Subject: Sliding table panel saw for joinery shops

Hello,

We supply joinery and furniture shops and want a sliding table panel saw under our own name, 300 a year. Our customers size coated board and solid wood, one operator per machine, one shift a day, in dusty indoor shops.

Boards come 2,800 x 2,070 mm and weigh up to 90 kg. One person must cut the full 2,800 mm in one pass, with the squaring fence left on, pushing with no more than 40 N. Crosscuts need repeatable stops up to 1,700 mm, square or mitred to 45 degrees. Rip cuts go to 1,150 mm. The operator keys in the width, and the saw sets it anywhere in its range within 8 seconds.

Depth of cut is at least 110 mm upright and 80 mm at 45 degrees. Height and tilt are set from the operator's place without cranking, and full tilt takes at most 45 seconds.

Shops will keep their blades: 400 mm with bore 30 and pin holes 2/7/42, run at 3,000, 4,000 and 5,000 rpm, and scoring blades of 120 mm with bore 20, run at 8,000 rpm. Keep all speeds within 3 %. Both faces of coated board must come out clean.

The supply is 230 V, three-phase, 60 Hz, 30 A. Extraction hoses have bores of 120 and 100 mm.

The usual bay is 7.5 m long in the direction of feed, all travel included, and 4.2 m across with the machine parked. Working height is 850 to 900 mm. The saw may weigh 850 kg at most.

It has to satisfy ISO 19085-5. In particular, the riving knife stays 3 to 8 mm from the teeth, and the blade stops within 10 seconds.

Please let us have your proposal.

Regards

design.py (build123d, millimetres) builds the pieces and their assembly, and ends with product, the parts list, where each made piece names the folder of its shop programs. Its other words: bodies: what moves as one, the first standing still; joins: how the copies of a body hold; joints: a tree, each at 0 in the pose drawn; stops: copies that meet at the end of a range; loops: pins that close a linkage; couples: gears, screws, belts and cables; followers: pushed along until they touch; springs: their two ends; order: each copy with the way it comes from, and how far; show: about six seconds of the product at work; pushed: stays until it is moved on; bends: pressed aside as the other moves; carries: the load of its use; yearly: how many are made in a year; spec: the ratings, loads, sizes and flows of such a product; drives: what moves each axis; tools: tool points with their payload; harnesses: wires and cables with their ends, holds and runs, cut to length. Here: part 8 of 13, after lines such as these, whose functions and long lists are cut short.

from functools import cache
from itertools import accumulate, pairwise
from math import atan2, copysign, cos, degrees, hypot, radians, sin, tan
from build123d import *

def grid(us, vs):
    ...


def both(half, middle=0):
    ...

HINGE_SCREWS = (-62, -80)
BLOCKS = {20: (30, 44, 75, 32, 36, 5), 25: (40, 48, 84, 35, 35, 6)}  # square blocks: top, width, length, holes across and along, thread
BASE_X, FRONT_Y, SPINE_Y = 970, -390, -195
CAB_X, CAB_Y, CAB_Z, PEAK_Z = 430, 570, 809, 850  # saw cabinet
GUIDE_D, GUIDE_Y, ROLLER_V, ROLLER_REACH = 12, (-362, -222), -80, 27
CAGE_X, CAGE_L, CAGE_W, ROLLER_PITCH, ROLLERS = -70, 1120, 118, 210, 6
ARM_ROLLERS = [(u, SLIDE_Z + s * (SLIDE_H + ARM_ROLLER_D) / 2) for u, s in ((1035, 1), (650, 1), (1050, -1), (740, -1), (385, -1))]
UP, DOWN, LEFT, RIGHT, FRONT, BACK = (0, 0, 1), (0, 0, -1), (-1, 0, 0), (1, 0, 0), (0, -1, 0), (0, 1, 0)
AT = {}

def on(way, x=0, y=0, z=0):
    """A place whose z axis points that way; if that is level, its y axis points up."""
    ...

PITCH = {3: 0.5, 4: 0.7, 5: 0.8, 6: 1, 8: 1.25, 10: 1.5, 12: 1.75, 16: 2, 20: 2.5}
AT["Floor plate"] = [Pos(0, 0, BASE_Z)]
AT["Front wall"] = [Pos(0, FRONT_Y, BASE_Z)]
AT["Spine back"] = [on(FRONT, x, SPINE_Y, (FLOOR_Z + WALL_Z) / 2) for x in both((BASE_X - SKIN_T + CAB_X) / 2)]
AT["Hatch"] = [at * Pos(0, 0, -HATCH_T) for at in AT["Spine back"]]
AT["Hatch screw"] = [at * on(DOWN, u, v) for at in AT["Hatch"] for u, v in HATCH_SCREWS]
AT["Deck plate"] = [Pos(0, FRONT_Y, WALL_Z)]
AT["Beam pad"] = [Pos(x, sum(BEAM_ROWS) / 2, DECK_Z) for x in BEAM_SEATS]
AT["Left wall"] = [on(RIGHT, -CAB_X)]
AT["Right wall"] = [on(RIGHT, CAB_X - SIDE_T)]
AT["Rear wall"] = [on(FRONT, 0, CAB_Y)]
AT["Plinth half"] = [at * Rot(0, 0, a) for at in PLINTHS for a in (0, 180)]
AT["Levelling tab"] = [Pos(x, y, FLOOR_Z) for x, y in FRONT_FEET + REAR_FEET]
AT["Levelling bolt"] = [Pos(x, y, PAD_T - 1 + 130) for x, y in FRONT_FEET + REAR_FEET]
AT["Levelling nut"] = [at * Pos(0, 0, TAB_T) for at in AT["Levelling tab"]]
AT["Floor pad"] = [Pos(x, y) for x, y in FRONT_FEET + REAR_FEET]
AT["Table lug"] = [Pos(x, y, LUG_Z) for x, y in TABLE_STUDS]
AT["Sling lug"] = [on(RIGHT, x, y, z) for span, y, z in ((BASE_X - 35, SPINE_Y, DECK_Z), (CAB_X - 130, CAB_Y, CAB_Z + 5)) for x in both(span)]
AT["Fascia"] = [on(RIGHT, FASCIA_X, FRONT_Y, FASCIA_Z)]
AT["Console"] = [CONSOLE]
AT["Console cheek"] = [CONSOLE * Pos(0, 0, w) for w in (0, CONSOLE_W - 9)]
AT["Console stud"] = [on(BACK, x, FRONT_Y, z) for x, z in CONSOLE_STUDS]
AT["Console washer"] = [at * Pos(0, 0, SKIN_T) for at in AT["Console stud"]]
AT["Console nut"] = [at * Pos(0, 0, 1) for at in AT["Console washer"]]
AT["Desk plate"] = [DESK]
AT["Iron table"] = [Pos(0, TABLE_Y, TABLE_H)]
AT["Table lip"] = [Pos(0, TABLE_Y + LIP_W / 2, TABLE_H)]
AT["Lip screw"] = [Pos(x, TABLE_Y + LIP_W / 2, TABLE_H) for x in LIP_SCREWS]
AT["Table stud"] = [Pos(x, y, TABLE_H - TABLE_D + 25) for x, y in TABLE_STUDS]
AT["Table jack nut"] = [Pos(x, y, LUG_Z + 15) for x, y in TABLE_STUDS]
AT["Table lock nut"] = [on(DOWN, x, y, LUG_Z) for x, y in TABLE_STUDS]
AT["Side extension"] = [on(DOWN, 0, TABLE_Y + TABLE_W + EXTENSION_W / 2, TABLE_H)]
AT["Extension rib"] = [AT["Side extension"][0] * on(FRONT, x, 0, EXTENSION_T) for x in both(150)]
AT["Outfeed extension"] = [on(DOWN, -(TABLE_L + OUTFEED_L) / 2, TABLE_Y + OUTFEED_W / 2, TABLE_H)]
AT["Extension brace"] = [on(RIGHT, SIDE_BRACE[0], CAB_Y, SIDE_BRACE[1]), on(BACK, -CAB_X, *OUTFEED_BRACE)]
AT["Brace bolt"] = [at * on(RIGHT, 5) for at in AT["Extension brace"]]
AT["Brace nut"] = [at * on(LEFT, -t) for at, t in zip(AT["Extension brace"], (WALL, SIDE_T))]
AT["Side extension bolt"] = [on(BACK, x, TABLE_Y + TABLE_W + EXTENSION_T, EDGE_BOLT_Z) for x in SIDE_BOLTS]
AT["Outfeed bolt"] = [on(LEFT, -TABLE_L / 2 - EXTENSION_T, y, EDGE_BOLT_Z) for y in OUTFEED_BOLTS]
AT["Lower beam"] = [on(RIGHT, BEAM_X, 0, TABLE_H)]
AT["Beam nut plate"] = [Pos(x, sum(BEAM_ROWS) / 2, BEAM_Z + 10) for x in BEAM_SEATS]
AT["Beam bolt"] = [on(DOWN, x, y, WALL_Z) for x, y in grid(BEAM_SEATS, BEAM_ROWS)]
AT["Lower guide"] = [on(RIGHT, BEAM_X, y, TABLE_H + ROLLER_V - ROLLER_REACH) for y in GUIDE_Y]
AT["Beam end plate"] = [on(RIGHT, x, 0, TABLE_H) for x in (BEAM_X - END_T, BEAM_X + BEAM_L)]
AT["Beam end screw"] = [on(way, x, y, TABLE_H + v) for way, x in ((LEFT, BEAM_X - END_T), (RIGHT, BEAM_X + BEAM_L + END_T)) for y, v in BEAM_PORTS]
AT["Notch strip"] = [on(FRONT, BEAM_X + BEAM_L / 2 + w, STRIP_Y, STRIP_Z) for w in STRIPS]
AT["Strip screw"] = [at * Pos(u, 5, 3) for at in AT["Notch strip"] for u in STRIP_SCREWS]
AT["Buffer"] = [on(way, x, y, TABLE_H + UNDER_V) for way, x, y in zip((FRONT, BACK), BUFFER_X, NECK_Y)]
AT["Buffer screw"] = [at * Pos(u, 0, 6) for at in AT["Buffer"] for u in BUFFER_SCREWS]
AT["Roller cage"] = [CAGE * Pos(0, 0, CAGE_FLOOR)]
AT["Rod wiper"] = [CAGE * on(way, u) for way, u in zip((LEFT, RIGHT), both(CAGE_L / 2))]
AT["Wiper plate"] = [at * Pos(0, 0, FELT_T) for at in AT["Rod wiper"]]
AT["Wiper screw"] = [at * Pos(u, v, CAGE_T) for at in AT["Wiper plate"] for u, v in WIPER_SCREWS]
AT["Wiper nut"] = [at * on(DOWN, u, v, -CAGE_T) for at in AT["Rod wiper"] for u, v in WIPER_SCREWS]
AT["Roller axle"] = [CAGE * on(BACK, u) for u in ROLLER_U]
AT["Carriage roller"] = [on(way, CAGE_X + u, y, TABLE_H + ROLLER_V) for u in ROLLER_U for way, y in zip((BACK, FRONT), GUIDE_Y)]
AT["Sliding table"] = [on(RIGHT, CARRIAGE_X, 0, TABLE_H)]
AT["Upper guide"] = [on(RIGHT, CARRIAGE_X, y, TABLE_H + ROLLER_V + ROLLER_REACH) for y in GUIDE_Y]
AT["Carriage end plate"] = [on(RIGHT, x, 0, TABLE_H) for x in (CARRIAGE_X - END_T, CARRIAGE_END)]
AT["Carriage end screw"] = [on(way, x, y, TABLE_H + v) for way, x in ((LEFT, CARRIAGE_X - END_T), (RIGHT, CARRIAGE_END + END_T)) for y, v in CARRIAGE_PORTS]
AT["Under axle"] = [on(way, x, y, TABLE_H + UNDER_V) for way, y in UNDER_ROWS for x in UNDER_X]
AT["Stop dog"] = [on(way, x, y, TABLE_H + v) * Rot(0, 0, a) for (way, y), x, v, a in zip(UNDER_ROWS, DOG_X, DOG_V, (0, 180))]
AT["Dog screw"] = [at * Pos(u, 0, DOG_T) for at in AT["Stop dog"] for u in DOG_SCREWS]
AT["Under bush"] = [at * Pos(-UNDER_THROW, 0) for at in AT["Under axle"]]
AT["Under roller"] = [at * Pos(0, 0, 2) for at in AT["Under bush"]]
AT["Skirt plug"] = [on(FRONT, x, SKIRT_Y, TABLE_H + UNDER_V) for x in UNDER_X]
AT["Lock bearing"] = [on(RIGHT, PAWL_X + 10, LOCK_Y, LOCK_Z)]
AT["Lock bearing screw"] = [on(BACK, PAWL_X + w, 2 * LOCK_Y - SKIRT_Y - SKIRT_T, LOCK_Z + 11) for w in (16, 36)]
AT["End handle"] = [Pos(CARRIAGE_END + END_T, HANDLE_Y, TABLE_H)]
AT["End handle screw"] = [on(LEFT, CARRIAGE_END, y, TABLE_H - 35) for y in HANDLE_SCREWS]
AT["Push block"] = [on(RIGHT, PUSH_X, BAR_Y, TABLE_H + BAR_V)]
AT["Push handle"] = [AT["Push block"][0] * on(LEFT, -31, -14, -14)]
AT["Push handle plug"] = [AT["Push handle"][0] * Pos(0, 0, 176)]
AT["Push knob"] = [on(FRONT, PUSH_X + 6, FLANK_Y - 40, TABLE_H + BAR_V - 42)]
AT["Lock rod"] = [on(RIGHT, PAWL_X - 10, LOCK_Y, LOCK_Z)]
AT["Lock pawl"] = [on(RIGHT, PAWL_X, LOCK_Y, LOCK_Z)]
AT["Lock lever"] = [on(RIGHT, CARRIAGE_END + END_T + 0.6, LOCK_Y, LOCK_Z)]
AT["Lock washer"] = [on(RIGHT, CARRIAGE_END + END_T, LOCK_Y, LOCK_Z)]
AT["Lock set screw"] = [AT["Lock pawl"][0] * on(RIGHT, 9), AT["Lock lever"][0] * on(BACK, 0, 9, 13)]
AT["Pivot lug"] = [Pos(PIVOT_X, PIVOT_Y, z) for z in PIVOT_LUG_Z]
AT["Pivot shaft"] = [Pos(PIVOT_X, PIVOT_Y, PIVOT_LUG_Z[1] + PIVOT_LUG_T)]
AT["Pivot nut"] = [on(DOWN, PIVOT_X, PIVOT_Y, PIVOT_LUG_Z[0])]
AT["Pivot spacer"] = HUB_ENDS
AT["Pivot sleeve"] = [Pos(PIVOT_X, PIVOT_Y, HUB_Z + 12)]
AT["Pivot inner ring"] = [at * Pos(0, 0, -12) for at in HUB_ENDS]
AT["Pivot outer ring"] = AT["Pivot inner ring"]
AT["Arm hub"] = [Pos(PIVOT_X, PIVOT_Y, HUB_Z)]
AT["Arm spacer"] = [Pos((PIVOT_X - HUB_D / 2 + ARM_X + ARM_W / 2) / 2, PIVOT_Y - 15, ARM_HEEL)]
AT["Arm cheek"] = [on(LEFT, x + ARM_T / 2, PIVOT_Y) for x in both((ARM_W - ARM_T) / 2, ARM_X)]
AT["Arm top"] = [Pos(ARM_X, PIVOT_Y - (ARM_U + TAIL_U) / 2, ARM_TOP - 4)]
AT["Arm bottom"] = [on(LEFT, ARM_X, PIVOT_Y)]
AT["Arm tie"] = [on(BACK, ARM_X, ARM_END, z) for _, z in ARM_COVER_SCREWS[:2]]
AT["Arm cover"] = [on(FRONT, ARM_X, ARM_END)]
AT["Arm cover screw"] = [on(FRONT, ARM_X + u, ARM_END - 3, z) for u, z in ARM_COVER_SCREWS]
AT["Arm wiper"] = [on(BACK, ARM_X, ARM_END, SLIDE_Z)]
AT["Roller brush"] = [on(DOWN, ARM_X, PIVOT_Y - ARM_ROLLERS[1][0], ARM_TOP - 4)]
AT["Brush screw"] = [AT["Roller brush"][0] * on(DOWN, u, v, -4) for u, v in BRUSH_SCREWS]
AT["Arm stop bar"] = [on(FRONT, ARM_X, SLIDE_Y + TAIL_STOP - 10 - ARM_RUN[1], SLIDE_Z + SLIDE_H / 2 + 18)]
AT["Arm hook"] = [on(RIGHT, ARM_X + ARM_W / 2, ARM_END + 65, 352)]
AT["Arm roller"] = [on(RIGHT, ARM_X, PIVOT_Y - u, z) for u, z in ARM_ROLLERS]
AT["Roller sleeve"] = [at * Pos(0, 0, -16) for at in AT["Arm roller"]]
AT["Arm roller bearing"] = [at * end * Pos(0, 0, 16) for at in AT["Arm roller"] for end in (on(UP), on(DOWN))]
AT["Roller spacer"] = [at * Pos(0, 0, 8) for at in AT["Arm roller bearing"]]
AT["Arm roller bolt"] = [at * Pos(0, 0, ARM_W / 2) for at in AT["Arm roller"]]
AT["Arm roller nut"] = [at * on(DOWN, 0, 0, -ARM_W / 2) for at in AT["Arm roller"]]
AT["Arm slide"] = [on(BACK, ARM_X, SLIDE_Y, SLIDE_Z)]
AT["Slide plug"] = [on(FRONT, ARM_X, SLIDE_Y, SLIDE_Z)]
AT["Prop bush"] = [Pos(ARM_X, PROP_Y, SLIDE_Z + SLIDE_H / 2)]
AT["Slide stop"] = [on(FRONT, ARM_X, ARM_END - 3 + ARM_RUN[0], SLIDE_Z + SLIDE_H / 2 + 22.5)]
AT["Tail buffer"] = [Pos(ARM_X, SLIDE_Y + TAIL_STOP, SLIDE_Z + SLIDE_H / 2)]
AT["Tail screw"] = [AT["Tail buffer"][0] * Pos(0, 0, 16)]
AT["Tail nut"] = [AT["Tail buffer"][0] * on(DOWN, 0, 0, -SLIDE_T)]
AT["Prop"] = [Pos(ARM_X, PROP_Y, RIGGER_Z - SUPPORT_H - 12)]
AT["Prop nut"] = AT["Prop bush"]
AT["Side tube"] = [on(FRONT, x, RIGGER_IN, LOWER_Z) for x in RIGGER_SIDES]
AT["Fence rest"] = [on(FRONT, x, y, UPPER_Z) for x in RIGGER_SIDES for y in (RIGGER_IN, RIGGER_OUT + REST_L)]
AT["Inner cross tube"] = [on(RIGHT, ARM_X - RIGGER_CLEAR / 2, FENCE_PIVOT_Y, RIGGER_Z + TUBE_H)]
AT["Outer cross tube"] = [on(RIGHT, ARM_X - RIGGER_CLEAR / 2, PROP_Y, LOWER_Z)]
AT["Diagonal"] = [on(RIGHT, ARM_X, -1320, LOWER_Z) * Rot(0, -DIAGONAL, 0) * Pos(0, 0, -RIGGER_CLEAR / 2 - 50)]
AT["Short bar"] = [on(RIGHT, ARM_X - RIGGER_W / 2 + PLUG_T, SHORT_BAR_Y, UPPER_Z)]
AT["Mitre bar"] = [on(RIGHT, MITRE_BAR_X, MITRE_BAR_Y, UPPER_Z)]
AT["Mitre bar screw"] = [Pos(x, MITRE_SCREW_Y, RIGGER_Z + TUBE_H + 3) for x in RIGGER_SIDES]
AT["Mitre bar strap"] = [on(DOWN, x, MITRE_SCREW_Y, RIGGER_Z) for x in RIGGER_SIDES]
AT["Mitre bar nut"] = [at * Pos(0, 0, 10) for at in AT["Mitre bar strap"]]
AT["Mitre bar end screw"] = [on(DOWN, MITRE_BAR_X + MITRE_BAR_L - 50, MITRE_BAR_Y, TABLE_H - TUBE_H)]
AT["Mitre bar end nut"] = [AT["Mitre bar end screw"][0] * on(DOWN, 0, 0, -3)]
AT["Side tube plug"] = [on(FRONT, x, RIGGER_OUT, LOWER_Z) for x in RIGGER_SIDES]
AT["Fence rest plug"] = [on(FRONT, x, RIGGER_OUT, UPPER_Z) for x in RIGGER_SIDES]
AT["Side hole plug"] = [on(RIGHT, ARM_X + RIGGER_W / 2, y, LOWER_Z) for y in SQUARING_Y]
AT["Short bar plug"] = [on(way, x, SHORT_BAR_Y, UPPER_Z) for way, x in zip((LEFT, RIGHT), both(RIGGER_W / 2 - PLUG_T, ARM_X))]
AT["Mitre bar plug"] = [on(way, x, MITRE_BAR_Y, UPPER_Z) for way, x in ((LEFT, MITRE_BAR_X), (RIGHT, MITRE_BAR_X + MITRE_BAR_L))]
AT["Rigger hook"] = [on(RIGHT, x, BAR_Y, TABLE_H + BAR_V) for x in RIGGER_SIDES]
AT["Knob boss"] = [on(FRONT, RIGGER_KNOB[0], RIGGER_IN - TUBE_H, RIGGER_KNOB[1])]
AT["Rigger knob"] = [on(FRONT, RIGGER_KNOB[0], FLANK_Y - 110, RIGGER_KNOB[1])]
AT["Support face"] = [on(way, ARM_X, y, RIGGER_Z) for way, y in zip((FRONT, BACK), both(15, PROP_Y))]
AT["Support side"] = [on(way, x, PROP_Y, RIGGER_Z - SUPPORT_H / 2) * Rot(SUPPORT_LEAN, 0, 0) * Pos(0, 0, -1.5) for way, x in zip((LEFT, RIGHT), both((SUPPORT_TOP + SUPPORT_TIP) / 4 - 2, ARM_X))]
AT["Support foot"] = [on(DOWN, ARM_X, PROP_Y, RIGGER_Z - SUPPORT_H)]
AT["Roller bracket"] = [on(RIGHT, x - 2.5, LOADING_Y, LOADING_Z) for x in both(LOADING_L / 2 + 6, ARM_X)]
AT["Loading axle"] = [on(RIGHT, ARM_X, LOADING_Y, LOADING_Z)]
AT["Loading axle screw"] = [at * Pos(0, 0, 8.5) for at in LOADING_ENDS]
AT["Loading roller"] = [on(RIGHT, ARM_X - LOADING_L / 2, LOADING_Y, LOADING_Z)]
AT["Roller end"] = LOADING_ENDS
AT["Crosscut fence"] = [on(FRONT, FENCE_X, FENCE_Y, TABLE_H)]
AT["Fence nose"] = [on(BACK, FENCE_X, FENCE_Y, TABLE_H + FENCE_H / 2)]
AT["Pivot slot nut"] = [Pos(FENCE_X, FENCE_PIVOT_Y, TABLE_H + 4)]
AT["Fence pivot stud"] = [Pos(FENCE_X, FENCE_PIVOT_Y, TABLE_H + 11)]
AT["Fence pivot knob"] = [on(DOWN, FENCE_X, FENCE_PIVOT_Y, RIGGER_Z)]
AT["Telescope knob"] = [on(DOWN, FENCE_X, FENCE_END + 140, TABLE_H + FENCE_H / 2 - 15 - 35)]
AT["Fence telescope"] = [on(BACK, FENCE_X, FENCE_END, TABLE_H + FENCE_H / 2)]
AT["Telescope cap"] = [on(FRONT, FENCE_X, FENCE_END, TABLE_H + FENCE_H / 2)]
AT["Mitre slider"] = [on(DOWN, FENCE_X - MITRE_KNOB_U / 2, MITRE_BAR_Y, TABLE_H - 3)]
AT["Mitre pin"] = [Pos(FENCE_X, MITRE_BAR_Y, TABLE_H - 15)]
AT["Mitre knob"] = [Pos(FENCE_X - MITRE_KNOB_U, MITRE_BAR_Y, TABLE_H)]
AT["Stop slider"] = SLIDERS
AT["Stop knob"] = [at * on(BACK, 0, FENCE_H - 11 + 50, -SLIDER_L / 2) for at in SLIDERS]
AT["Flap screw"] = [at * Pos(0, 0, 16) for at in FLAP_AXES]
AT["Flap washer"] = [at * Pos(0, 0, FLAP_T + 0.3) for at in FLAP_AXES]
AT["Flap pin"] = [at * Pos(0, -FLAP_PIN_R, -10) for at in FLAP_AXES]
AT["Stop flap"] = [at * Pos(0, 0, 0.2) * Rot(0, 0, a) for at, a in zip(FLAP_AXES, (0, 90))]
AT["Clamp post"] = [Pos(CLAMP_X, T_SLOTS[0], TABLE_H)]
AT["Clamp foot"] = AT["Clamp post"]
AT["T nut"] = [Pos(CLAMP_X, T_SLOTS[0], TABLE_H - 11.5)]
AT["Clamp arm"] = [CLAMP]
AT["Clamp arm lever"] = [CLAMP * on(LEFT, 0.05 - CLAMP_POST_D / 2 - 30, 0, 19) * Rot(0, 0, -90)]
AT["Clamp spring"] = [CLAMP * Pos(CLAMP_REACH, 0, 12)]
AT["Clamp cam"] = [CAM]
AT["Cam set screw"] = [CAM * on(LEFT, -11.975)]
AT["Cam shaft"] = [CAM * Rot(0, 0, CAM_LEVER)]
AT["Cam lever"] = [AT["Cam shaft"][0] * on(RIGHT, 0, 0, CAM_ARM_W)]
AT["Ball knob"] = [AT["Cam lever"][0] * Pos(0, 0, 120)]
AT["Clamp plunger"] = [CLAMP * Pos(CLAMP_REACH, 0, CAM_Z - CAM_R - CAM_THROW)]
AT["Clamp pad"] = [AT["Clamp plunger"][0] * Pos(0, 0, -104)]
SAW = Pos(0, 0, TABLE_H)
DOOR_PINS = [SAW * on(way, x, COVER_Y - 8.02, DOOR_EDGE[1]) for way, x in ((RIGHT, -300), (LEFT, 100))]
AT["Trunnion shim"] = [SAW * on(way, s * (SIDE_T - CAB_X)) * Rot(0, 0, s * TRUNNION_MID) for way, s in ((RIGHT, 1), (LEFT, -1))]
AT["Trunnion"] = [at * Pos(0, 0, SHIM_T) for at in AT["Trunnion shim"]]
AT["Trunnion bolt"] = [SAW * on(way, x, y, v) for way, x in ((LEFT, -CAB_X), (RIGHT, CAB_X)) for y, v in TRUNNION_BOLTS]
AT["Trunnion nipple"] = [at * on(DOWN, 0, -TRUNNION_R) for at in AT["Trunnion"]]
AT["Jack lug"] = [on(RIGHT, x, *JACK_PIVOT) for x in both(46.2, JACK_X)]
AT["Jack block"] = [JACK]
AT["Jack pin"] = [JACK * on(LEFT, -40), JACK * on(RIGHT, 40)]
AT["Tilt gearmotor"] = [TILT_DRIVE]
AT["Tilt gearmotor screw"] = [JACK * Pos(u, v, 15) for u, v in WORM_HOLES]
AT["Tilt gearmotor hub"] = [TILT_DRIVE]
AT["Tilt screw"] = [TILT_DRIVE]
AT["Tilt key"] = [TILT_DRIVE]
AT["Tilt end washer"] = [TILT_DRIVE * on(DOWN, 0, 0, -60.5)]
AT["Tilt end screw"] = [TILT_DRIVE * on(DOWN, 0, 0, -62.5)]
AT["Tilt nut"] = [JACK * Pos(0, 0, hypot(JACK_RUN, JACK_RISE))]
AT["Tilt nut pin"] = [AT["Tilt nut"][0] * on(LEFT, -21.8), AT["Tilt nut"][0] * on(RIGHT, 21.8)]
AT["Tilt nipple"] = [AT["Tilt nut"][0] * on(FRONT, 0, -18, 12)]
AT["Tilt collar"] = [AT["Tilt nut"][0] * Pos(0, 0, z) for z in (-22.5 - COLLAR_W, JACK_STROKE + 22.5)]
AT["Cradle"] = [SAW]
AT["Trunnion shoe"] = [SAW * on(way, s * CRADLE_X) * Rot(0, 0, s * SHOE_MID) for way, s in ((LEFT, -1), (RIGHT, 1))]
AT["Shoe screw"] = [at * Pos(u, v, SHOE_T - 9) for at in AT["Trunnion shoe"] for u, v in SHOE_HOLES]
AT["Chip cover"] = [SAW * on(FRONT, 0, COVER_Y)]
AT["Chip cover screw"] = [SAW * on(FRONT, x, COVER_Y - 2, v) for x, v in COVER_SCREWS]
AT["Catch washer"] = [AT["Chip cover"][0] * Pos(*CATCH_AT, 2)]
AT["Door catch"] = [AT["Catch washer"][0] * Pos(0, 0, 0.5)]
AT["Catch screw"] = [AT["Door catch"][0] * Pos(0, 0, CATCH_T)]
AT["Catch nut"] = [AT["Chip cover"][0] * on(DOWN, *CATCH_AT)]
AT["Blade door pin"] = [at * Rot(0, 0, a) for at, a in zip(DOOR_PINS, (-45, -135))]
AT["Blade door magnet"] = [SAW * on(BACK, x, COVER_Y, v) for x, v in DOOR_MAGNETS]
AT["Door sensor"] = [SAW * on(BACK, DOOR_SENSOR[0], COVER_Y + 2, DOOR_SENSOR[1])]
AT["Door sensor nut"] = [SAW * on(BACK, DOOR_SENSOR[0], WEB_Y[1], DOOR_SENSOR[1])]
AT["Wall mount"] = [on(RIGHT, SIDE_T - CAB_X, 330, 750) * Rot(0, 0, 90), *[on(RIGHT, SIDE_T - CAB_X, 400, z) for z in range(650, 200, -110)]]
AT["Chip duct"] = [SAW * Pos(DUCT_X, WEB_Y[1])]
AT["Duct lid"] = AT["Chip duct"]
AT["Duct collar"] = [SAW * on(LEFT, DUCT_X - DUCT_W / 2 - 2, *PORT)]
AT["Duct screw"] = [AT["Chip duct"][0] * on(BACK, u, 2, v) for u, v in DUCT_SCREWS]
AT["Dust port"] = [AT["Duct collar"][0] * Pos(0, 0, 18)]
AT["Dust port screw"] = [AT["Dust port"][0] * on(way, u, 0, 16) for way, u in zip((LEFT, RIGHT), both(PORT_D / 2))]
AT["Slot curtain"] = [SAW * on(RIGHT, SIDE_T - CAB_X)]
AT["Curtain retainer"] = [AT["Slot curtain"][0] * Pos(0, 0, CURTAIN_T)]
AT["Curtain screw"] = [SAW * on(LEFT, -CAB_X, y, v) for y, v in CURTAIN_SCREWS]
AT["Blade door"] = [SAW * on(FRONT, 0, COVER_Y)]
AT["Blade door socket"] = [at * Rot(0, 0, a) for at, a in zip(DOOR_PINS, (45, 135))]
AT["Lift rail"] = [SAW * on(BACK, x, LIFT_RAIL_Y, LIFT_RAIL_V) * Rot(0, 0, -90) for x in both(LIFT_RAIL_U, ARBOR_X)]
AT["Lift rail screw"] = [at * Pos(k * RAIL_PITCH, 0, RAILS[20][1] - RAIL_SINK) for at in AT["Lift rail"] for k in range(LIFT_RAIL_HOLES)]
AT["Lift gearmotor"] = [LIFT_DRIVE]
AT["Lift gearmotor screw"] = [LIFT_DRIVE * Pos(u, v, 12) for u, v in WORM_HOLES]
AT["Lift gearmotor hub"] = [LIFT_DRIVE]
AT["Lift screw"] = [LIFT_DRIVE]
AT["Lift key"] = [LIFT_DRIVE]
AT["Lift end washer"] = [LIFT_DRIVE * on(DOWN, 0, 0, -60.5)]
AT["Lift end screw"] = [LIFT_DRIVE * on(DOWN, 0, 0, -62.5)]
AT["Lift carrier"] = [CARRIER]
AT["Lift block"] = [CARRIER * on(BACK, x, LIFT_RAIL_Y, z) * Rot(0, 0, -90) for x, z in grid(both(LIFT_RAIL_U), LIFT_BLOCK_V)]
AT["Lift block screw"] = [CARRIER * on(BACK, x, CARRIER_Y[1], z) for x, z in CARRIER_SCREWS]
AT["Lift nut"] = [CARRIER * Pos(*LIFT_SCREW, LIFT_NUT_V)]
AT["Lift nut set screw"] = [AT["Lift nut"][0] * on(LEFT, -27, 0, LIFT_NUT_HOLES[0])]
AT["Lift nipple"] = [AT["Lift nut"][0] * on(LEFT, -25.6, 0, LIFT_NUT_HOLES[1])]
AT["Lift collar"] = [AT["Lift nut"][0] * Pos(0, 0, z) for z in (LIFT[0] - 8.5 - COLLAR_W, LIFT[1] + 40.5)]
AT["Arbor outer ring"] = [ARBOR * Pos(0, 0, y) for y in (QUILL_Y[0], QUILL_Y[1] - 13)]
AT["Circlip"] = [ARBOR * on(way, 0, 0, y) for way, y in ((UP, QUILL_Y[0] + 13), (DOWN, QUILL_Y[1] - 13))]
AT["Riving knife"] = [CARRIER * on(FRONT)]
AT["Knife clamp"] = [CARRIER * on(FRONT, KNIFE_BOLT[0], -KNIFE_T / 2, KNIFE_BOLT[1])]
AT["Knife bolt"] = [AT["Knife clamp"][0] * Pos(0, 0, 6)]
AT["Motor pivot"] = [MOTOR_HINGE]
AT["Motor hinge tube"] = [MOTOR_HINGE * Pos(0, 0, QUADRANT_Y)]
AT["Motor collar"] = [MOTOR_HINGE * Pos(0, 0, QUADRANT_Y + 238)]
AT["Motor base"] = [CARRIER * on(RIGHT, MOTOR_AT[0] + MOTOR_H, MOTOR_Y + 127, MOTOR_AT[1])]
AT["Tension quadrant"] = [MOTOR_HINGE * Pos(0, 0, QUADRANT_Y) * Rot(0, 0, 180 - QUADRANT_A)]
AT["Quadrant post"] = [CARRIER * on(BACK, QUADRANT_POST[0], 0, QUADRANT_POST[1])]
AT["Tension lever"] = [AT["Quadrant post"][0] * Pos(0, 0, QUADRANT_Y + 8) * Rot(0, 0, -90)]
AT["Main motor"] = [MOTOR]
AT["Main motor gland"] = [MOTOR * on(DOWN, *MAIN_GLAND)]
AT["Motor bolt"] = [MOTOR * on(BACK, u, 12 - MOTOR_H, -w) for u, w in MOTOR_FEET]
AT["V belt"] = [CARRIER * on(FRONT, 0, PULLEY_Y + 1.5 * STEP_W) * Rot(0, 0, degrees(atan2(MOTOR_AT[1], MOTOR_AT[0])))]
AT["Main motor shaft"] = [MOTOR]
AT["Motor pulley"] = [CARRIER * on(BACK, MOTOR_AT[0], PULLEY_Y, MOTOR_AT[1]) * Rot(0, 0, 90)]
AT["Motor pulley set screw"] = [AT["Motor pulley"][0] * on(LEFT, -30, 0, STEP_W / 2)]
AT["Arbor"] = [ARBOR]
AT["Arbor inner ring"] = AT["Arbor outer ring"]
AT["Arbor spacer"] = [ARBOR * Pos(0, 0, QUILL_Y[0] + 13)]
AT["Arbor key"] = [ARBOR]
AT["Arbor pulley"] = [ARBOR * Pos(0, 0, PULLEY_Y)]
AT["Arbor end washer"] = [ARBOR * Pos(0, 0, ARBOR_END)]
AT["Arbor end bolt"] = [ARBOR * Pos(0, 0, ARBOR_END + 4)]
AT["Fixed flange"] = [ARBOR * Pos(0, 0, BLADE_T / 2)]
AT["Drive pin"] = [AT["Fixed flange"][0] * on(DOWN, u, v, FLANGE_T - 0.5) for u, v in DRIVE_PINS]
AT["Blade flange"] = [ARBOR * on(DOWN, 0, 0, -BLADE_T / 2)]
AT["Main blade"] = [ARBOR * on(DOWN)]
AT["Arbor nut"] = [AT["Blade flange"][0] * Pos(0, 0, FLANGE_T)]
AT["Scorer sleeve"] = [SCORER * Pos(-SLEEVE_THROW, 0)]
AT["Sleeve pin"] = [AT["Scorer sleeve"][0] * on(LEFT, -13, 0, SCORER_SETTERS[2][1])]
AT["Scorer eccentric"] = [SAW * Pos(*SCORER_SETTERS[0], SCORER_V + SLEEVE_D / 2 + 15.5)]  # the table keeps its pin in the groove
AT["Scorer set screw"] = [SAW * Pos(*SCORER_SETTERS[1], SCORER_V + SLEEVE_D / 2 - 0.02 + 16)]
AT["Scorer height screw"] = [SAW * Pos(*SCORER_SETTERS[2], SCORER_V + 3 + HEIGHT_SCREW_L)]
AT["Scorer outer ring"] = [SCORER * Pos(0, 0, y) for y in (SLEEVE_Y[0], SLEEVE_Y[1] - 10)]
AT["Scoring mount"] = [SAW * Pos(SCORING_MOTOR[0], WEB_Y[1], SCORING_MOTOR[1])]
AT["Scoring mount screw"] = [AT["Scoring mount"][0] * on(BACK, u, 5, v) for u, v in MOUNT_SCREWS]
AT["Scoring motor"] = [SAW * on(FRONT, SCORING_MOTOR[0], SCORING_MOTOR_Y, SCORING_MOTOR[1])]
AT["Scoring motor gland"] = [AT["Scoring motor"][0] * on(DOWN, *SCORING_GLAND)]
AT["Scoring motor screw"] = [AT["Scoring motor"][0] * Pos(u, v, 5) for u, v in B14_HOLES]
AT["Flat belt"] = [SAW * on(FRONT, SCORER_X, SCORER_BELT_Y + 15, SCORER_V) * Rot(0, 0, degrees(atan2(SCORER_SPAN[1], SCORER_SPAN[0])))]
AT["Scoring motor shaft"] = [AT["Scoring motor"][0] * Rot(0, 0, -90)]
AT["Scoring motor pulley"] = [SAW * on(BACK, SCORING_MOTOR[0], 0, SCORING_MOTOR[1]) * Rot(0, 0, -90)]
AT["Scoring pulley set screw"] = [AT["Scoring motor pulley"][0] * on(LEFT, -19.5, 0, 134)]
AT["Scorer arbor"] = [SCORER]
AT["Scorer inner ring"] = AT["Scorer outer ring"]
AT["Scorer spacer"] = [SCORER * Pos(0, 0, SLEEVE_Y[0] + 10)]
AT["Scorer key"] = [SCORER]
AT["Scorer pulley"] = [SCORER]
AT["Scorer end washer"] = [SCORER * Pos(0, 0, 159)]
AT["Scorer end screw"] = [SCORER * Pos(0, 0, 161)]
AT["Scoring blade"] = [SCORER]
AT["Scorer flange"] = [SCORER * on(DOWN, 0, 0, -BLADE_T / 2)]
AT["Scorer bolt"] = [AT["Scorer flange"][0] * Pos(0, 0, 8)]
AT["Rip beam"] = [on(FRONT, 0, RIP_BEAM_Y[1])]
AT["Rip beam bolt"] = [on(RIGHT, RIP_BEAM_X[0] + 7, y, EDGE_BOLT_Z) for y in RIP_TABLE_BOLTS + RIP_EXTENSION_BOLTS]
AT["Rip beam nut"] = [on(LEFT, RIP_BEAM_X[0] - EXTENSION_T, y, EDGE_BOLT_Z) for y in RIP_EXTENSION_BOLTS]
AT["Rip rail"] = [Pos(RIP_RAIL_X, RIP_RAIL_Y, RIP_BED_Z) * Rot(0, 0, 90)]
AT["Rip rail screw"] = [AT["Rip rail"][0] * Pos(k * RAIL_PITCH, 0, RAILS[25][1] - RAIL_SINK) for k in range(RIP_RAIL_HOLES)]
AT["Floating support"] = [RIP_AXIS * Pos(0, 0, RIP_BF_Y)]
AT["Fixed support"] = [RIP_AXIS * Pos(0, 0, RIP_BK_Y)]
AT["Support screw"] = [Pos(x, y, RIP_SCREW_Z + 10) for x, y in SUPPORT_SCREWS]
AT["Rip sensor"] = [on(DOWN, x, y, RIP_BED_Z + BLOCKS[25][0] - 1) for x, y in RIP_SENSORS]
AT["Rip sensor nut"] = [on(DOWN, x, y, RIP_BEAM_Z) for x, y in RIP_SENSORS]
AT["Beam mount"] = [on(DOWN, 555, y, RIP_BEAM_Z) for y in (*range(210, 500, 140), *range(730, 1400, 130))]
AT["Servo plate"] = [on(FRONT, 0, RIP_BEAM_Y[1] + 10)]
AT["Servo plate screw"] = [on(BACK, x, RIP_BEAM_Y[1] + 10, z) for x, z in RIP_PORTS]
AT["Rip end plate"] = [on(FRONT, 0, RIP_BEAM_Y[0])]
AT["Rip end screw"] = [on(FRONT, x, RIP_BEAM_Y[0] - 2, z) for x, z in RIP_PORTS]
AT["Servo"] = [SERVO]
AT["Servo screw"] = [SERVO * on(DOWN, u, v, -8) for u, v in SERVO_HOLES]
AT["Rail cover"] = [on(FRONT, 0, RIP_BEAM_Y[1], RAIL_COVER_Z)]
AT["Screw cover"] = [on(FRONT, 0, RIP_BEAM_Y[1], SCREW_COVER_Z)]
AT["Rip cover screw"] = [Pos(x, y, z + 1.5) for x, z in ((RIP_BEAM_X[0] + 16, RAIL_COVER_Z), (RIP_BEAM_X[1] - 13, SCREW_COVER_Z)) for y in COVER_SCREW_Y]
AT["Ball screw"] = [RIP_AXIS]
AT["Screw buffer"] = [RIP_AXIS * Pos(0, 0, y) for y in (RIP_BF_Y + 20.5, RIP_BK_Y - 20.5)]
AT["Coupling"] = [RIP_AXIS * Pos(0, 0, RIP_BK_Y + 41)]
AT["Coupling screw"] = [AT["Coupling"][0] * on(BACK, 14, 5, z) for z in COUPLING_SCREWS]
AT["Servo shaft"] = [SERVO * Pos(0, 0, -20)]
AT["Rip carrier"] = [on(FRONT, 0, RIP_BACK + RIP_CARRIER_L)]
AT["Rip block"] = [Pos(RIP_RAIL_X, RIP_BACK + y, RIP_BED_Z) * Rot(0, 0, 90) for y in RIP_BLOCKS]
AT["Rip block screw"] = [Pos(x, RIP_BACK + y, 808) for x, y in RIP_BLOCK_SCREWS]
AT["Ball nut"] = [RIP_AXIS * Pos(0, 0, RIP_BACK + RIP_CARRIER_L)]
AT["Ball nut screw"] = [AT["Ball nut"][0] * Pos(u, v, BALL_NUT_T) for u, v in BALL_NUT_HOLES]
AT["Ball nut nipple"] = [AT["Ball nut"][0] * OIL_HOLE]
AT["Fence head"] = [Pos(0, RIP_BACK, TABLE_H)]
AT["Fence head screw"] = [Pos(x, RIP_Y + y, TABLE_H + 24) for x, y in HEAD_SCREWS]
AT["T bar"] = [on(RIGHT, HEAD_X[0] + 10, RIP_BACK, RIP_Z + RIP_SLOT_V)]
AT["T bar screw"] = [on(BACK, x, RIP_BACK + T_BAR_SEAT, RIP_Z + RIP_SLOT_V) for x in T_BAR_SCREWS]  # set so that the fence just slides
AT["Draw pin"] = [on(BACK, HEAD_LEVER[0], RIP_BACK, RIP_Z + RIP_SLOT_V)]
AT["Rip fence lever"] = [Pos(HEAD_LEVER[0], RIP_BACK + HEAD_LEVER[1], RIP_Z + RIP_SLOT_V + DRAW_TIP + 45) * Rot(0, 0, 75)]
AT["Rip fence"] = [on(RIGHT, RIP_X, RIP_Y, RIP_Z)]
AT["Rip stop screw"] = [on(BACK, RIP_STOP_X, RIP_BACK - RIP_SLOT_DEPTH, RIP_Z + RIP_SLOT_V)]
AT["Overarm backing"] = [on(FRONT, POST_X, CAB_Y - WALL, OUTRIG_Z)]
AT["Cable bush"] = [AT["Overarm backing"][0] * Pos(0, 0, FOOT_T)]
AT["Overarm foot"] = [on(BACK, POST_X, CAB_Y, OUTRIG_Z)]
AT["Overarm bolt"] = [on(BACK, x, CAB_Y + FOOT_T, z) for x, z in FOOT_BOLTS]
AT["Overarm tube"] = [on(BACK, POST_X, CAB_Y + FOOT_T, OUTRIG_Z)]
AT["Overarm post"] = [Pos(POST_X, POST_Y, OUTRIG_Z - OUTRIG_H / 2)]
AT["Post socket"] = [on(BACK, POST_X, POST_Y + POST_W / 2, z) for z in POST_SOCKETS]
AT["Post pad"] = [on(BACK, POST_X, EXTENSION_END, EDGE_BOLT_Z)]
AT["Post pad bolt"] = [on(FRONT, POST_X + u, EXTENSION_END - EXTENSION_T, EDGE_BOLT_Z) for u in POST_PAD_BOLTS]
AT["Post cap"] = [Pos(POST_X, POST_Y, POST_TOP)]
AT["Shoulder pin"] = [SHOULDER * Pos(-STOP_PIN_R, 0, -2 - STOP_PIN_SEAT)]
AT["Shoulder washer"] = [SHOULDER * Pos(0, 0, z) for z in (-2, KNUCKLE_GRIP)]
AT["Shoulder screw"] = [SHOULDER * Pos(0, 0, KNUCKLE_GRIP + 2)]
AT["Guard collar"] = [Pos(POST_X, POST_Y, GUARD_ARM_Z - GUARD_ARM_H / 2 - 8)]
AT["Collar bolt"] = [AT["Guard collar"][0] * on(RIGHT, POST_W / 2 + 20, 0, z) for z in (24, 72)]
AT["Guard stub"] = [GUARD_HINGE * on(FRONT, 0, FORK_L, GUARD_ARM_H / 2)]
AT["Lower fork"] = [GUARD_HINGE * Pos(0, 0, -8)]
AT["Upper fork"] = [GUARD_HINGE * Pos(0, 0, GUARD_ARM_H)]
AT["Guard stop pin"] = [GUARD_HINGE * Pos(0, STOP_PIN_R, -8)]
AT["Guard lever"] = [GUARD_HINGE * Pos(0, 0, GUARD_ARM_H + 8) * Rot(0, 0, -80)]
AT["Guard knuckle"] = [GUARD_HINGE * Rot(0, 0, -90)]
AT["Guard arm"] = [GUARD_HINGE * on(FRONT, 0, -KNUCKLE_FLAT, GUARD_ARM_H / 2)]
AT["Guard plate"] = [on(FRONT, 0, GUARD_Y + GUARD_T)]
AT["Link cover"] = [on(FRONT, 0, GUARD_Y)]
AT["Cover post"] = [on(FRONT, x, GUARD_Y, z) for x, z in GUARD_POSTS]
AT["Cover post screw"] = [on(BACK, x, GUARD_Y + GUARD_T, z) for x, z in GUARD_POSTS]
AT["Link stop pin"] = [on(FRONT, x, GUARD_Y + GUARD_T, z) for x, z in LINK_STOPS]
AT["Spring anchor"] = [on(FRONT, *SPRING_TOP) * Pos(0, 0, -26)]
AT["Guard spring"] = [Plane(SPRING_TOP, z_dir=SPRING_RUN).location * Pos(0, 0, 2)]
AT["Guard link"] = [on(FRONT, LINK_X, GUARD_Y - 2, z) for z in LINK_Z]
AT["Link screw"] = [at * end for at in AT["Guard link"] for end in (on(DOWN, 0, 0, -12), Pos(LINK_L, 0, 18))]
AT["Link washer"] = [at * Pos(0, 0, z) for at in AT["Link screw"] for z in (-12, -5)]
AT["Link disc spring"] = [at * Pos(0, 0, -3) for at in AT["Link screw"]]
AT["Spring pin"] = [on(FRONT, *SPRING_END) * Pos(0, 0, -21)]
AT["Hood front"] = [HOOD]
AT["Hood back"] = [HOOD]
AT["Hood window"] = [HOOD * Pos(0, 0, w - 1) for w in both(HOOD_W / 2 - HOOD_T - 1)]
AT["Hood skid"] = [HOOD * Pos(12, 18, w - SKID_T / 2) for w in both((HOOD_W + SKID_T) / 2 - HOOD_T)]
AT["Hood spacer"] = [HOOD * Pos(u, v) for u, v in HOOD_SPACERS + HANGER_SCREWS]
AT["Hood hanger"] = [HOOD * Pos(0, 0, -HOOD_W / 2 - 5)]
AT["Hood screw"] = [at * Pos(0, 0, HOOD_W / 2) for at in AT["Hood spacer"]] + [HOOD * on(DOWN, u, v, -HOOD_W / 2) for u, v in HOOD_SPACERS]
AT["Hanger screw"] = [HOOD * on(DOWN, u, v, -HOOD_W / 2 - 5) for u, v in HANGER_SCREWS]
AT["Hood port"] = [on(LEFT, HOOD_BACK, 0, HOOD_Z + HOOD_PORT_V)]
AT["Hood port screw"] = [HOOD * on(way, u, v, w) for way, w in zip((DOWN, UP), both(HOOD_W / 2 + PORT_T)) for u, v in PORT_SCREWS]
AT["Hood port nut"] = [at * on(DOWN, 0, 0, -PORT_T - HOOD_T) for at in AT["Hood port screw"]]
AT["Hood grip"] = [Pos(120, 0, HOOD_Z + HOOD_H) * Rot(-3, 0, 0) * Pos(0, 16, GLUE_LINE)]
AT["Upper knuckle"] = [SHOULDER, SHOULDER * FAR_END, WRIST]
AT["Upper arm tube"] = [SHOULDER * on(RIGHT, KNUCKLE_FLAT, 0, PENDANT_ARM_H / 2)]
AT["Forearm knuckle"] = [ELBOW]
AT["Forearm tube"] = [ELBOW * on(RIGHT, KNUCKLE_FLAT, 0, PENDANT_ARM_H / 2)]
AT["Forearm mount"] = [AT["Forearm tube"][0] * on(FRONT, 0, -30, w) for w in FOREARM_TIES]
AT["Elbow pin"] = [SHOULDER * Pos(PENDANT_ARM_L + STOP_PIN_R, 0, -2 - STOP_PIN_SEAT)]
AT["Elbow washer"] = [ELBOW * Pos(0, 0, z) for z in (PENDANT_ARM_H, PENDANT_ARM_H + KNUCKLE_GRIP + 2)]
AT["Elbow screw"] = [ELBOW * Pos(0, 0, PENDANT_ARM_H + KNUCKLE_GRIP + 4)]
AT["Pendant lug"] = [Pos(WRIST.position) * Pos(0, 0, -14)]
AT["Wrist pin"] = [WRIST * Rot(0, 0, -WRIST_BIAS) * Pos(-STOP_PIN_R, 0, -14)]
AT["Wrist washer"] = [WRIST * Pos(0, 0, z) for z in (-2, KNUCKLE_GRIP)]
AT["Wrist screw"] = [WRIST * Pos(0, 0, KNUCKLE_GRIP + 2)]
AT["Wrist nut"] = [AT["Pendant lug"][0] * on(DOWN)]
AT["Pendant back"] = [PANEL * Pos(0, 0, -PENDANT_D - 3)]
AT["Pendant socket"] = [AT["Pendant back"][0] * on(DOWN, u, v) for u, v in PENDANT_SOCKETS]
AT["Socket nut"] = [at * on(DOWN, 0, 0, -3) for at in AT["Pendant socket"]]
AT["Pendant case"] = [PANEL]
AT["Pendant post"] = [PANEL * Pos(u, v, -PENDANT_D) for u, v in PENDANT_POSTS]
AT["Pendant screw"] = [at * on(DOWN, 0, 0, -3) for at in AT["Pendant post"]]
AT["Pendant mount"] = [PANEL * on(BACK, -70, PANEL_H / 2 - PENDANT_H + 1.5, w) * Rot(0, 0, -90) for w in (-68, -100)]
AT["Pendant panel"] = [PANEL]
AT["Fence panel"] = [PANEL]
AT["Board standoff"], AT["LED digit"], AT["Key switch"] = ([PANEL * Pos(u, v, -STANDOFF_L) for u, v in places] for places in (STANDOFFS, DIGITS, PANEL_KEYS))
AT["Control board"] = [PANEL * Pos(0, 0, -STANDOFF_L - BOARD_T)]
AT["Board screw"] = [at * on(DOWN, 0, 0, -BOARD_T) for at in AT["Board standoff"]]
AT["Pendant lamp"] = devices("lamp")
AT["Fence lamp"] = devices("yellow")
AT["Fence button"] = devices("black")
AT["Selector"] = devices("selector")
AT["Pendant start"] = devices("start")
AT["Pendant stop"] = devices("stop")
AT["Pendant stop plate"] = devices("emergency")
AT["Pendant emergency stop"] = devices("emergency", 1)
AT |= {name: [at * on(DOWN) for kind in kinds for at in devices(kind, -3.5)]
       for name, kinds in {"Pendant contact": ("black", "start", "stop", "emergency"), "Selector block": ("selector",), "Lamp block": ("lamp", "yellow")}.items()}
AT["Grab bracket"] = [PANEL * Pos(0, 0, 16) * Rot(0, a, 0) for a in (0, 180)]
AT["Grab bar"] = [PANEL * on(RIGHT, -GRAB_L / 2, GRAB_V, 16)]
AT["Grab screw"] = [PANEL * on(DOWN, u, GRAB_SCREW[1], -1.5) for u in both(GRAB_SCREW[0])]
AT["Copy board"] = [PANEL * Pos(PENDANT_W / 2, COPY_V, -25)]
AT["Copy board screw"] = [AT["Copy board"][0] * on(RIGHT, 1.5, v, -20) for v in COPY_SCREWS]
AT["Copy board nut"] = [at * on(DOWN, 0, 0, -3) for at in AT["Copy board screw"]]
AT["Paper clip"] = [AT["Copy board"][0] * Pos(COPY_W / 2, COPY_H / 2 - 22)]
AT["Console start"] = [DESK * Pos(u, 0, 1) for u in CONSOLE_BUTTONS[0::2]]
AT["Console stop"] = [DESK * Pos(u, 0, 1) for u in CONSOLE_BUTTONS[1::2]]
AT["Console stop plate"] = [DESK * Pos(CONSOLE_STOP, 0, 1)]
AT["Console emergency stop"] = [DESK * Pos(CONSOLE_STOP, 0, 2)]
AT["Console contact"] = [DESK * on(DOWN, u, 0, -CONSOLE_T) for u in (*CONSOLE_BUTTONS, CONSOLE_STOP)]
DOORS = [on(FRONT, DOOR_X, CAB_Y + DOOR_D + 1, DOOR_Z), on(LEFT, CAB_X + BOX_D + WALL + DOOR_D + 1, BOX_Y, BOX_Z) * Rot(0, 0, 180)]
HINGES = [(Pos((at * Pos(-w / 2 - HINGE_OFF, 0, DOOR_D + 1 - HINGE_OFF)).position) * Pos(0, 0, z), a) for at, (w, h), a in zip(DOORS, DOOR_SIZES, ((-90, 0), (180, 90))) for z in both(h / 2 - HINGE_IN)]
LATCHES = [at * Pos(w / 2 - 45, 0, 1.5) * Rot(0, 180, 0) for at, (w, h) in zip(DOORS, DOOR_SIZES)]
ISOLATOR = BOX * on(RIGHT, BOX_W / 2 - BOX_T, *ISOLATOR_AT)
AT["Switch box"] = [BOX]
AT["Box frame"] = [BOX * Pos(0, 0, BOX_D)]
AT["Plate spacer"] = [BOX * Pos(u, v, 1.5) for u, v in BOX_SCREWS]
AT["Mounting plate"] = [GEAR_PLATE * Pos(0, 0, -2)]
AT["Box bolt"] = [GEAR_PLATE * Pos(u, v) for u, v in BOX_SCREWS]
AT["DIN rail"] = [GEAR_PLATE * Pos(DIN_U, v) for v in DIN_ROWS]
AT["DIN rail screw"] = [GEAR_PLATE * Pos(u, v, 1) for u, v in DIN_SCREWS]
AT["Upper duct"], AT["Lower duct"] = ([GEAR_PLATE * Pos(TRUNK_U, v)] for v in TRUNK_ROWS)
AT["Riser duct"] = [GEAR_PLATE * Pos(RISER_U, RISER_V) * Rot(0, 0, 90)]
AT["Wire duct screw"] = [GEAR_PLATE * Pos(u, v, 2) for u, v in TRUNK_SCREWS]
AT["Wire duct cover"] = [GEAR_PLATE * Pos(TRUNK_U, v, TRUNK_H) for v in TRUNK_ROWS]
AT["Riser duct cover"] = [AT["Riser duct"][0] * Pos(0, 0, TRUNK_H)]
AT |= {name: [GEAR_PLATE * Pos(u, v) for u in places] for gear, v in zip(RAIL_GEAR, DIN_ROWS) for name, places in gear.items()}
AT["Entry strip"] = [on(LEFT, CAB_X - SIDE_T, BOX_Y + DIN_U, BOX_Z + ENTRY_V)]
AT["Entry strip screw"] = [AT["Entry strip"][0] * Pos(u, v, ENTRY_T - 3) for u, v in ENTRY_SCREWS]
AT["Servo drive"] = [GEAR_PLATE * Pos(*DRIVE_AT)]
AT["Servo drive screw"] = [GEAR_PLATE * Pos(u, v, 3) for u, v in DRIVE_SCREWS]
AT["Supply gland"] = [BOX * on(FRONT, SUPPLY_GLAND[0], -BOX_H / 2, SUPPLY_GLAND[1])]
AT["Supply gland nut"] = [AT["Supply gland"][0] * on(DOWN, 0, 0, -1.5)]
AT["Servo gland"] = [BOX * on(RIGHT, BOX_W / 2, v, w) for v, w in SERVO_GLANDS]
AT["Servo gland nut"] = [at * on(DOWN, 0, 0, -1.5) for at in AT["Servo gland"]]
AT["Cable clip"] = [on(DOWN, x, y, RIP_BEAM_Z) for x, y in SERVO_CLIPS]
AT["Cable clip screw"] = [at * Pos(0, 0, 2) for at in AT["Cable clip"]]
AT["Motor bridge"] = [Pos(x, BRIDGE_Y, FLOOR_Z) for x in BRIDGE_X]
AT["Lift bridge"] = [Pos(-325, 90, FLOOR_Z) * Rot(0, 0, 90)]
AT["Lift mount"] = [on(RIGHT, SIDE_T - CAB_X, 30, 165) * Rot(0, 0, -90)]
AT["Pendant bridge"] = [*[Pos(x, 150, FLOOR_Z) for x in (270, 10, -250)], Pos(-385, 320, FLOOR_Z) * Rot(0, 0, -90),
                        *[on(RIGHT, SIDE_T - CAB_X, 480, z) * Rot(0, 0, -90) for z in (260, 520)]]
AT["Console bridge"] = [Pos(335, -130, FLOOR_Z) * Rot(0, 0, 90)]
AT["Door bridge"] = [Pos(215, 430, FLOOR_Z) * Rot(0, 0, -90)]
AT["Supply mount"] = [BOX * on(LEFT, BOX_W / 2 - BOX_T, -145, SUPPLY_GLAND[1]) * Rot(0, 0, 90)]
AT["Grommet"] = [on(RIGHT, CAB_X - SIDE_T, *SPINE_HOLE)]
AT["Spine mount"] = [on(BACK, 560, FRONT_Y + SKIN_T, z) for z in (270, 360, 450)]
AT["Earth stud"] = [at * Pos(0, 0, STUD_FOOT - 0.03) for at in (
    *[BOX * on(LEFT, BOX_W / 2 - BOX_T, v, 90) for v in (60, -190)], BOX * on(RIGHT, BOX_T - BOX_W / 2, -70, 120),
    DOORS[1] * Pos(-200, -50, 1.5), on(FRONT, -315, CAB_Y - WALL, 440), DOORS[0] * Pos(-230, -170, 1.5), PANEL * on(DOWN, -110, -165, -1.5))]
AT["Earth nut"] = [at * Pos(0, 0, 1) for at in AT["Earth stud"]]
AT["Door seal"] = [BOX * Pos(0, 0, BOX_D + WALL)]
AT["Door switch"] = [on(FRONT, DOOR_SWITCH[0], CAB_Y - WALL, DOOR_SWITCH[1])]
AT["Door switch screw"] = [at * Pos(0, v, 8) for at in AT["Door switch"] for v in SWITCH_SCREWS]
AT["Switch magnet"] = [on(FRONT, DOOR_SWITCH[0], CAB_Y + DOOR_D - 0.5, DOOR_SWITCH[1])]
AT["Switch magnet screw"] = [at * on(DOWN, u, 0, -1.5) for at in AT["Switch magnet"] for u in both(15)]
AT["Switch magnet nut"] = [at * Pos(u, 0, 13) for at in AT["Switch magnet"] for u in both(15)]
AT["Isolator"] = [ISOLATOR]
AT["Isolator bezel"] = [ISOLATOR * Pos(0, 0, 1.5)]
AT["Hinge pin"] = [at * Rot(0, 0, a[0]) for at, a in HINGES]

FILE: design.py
AT["Hinge screw"] = [at * on(LEFT, 6, 0, z) for at in AT["Hinge pin"] for z in HINGE_SCREWS]
AT["Isolator handle"] = [ISOLATOR]
AT["Rear door"] = [DOORS[0]]
AT["Box door"] = [DOORS[1]]
AT["Hinge socket"] = [at * Rot(0, 0, a[1]) for at, a in HINGES]
AT["Latch housing"] = LATCHES
AT["Latch bezel"] = [at * Pos(0, 0, 1.5) for at in LATCHES]
AT["Latch cam"] = LATCHES


# --- The product

STEEL, SHEET, C45, IRON, BRONZE, SHAFT = "mild steel S235", "steel DC01", "steel C45", "cast iron", "bronze CuSn12", "hardened shaft steel"
STAINLESS, ALU, ALU_SHEET, PROFILE = "stainless steel 304", "aluminium 6061-T6", "aluminium 5052-H32", "aluminium 6063-T6"
BLACK, CHARCOAL, RED, GREY, YELLOW, CAST = "#26272a paint", "#3a3b3d paint", "#9c2226 paint", "#dededa paint", "#e8c020 paint", "#6c7074 paint"
ANODISED, ZINC, BLACKENED, MOTOR_PAINT = "aluminium", "zinc steel", "blackened steel", "#4a5a68 paint"
PLASTIC, GREY_PLASTIC, SWITCHGEAR, GREEN_CAP, RED_CAP = "black plastic", "#dededa plastic", "#c8c8c4 plastic", "#8fbcaa plastic", "#d48c9c plastic"
MAIN_MOTOR = "motor IEC 112M B3, 5.5 kW, 230 V three-phase 60 Hz, 3450 rpm"
SCORER_MOTOR = "motor IEC 80 B14, 0.75 kW, 230 V three-phase 60 Hz, 3450 rpm"
SERVO_MOTOR = "servo motor 80, 750 W, 2.4 Nm, 3000 rpm, with encoder"
GEARMOTOR = "DC motor 24 V 120 W with worm gearbox 030, 20:1, 5 Nm at 150 rpm, thrust bearings, encoder and limit switches"


def tapped(d, start, end, pitch=None, male=False):
    start, end = (list(p) if isinstance(p, tuple) else [0, 0, p] for p in (start, end))
    return {"male": male, "d": d, "pitch": pitch or PITCH[d], "from": start, "to": end}


def threaded(d, start, end, pitch=None):
    return tapped(d, start, end, pitch, True)


def made(folder, material, finish, *threads):
    return {"folder": folder, "material": material, "finish": finish} | ({"threads": threads} if threads else {})


def bought(name, finish=None, grams=None, *threads):
    return {key: value for key, value in {"bought": name, "finish": finish, "grams": grams, "threads": threads}.items() if value}


def sealed_bearing(number, grams):
    return bought(f"sealed ball bearing {number}-2RS", "steel", grams)


def weldable(*what):
    return bought(*what) | {"material": STEEL}


def trunking(name, grams):
    return bought(name, "grey plastic", grams) | {"material": "PVC"}


def device(name, finish):
    return bought(name, finish, 20, threaded(22, 0, -14, 1))


def device_back(name):
    return bought(f"22 mm fixing collar with {name}", PLASTIC, 30, tapped(22, 0, 13, 1))


def gland_thread(d, x, y, z):
    return tapped(d, (x, y, z), (x, y, z + 8), 1.5)


def block_threads(size):
    top, _, _, across, along, d = BLOCKS[size]
    return [tapped(d, (u, v, top), (u, v, top - 8)) for u, v in grid(both(along / 2), both(across / 2))]


LEFT_HAND = {"left": True}

# A part that has several uses is one kind of piece; its copies are numbered through them.
USES = {
    "Nut M5": ("Console nut", "Mitre bar end nut", "Hood port nut", "Copy board nut", "Switch magnet nut"),
    "Nut M6": ("Mitre bar nut", "Earth nut"),
    "Nut M16": ("Levelling nut", "Table jack nut", "Table lock nut"),
    "Nut M20": ("Pivot nut", "Prop nut", "Wrist nut"),
    "Lock nut M5": ("Wiper nut", "Catch nut"),
    "Lock nut M8": ("Tail nut", "Brace nut"),
    "Bolt M8x16": ("Post pad bolt", "Scorer bolt"),
    "Bolt M8x20": ("Brace bolt", "Box bolt"),
    "Bolt M10x20": ("Side extension bolt", "Outfeed bolt", "Motor bolt", "Collar bolt"),
    "Bolt M10x25": ("Trunnion bolt", "Arbor end bolt", "Rip beam bolt"),
    "Bolt M12x30": ("Knife bolt", "Overarm bolt"),
    "Cap screw M5x12": ("Buffer screw", "Tilt end screw", "Lift end screw", "Entry strip screw", "Door switch screw", "Scorer end screw", "Mitre bar end screw"),
    "Cap screw M5x20": ("Lift rail screw", "Lift block screw"),
    "Cap screw M6x16": ("Scoring motor screw", "Servo screw", "Dog screw"),
    "Cap screw M6x20": ("Lift gearmotor screw", "Ball nut screw"),
    "Cap screw M6x25": ("Rip rail screw", "Servo plate screw", "Rip block screw"),
    "Cap screw M6x50": ("Tilt gearmotor screw", "Support screw"),
    "Button screw M5x10": ("Rip cover screw", "Copy board screw", "Cable clip screw", "Hatch screw", "Arm cover screw", "Brush screw"),
    "Button screw M5x12": ("Hood screw", "Catch screw", "Curtain screw"),
    "Button screw M5x20": ("Wiper screw", "Hanger screw", "Switch magnet screw"),
    "Button screw M6x12": ("Chip cover screw", "Duct screw"),
    "Button screw M6x16": ("Beam end screw", "Carriage end screw", "End handle screw", "Rip end screw", "Pendant screw"),
    "Tapping screw 4.2x9.5": ("Dust port screw", "DIN rail screw", "Wire duct screw"),
    "Set screw M6x10": ("Lift nut set screw", "Scoring pulley set screw"),
    "Set screw M8x16": ("Motor pulley set screw", "Scorer set screw"),
    "Knuckle screw": ("Shoulder screw", "Elbow screw"),
    "Dowel pin 6x20": ("Flap pin", "Drive pin"),
    "Dowel pin 12x30": ("Shoulder pin", "Elbow pin", "Wrist pin", "Guard stop pin"),
    "Wave washer M8": ("Lock washer", "Flap washer"),
    "Thrust washer": ("Shoulder washer", "Elbow washer", "Wrist washer"),
    "Shaft end washer": ("Tilt end washer", "Lift end washer", "Scorer end washer"),
    "Lead screw key": ("Tilt key", "Lift key"),
    "Tube plug 50x40": ("Side tube plug", "Fence rest plug"),
    "Tie mount": ("Forearm mount", "Spine mount", "Wall mount", "Beam mount", "Pendant mount", "Supply mount", "Lift mount"),
    "Grease nipple": ("Trunnion nipple", "Tilt nipple", "Lift nipple", "Ball nut nipple"),
    "Stop collar": ("Tilt collar", "Lift collar"),
    "Proximity switch": ("Door sensor", "Rip sensor"),
    "Sensor nut": ("Door sensor nut", "Rip sensor nut"),
    "Start button": ("Console start", "Pendant start"),
    "Stop button": ("Console stop", "Pendant stop"),
    "Emergency stop": ("Console emergency stop", "Pendant emergency stop"),
    "Legend plate": ("Console stop plate", "Pendant stop plate"),
    "Contact block": ("Console contact", "Pendant contact"),
    "Cable socket": ("Post socket", "Pendant socket"),
    "Tie bridge": ("Motor bridge", "Pendant bridge", "Console bridge", "Door bridge", "Lift bridge"),
}
AT |= {kind: [at for use in uses for at in AT[use]] for kind, uses in USES.items()}


def numbered(*names):
    return [copy for name in names for copy in ([f"{name}-{k + 1}" for k in range(len(AT[name]))] if name in AT else [name])]


COPY_FOR = {use: copy for kind, uses in USES.items() for use, copy in zip(numbered(*uses), numbered(kind))}


def each(*names):
    """The copies of these pieces or uses; a name that has its number stands for one copy."""
    return [COPY_FOR.get(copy, copy) for copy in numbered(*names)]


def nth(k, *names):
    return each(*[f"{name}-{k}" for name in names])


def place_of(copy):
    name, number = copy.rsplit("-", 1)
    return AT[name][int(number) - 1]


def spot(place, *offset):
    return [round(v, 3) for v in (place * Pos(*offset) if offset else place).position]


def pointing(place, way=UP):
    return tuple(round(v, 6) + 0 for v in (place * Pos(way)).position - place.position)


def joined(how, first, *others):
    """Joins; the copies of the more numerous piece are dealt out in order to those of the other."""
    joins = []
    for other in others:
        a, b = each(first), each(other)
        count = max(len(a), len(b))
        joins += [[b[k * len(b) // count], a[k * len(a) // count], how] for k in range(count)]
    return joins


def joint(kind, name, base, moves, place, span, more):
    return {"name": name, "type": kind, "on": base, "moves": moves, "at": spot(place), "axis": pointing(place)} | ({"range": span} if span else {}) | more


def hinge(name, base, moves, place, span=None, **more):
    return joint("hinge", name, base, moves, place, span, more)


def slide(name, base, moves, place, span, **more):
    return joint("slide", name, base, moves, place, span, more)


def screw(name, base, moves, place, span, **more):
    return joint("screw", name, base, moves, place, span, more)


def stop(name, at, *between):
    return {"joint": name, "at": at, "between": between}


def loop(first, second, place, **more):
    return {"between": [first, second], "at": spot(place), "axis": pointing(place)} | more


def couple(follows, drive, *between, **more):
    return {"follows": follows, "drive": drive, "between": between} | more


def drive(name, case, output, rated, peak, speed, brake):
    return {"joint": name, "by": each(case, output), "rated": rated, "peak": peak, "speed": speed, "brake": brake}


def put(way, travel, *names):
    """A step for each name; pieces listed with + go in together."""
    return [{"put": each(*name.split(" + ")), "from": way, "travel": travel} for name in names]


def fit(travel, *names):
    """Steps in which each copy comes along its own z axis; from below, if the travel is negative."""
    steps = []
    for name in names:
        ways = {}
        for copy in each(*name.split(" + ")):
            ways.setdefault(pointing(place_of(copy), UP if travel > 0 else DOWN), []).append(copy)
        steps += [{"put": copies, "from": way, "travel": abs(travel)} for way, copies in ways.items()]
    return steps


def lead_in(name, *path):
    return [{"put": each(name), "path": path}]


def by_hand_hole(copy, rise, *first):
    x = place_of(copy).position.X
    return lead_in(copy, *first, (0, 0, rise), (copysign((BASE_X + CAB_X) / 2, x) - x, 0, 0), (0, 400, 0))


def wound(name):  # an endless belt is slipped over its pulleys while the motor is slack
    return [{"put": each(name), "in_place": "wound"}]


def group(name, first, *steps):
    return [{"group": name, "steps": sum(steps, [{"put": each(*first.split(" + "))}])}]


LEVELLERS = ("Levelling nut", "Levelling bolt")
ROLLER_SETS, ROLLING_R = range(1, ROLLERS + 1), ROLLER_REACH - GUIDE_D / 2 * cos(radians(45))
ARM_ROLLER_SETS = range(1, len(ARM_ROLLERS) + 1)
TILT_AXIS, BLADE_DOOR_AXIS = SAW * on(LEFT), DOOR_PINS[0]
RUNNING_GEAR = each("Sliding table", "Upper guide", "Under axle", "Stop dog", "Dog screw", "Under roller", "Under bush", "Lock bearing", "Lock bearing screw", "Lock rod", "Lock pawl", "Lock set screw-1")
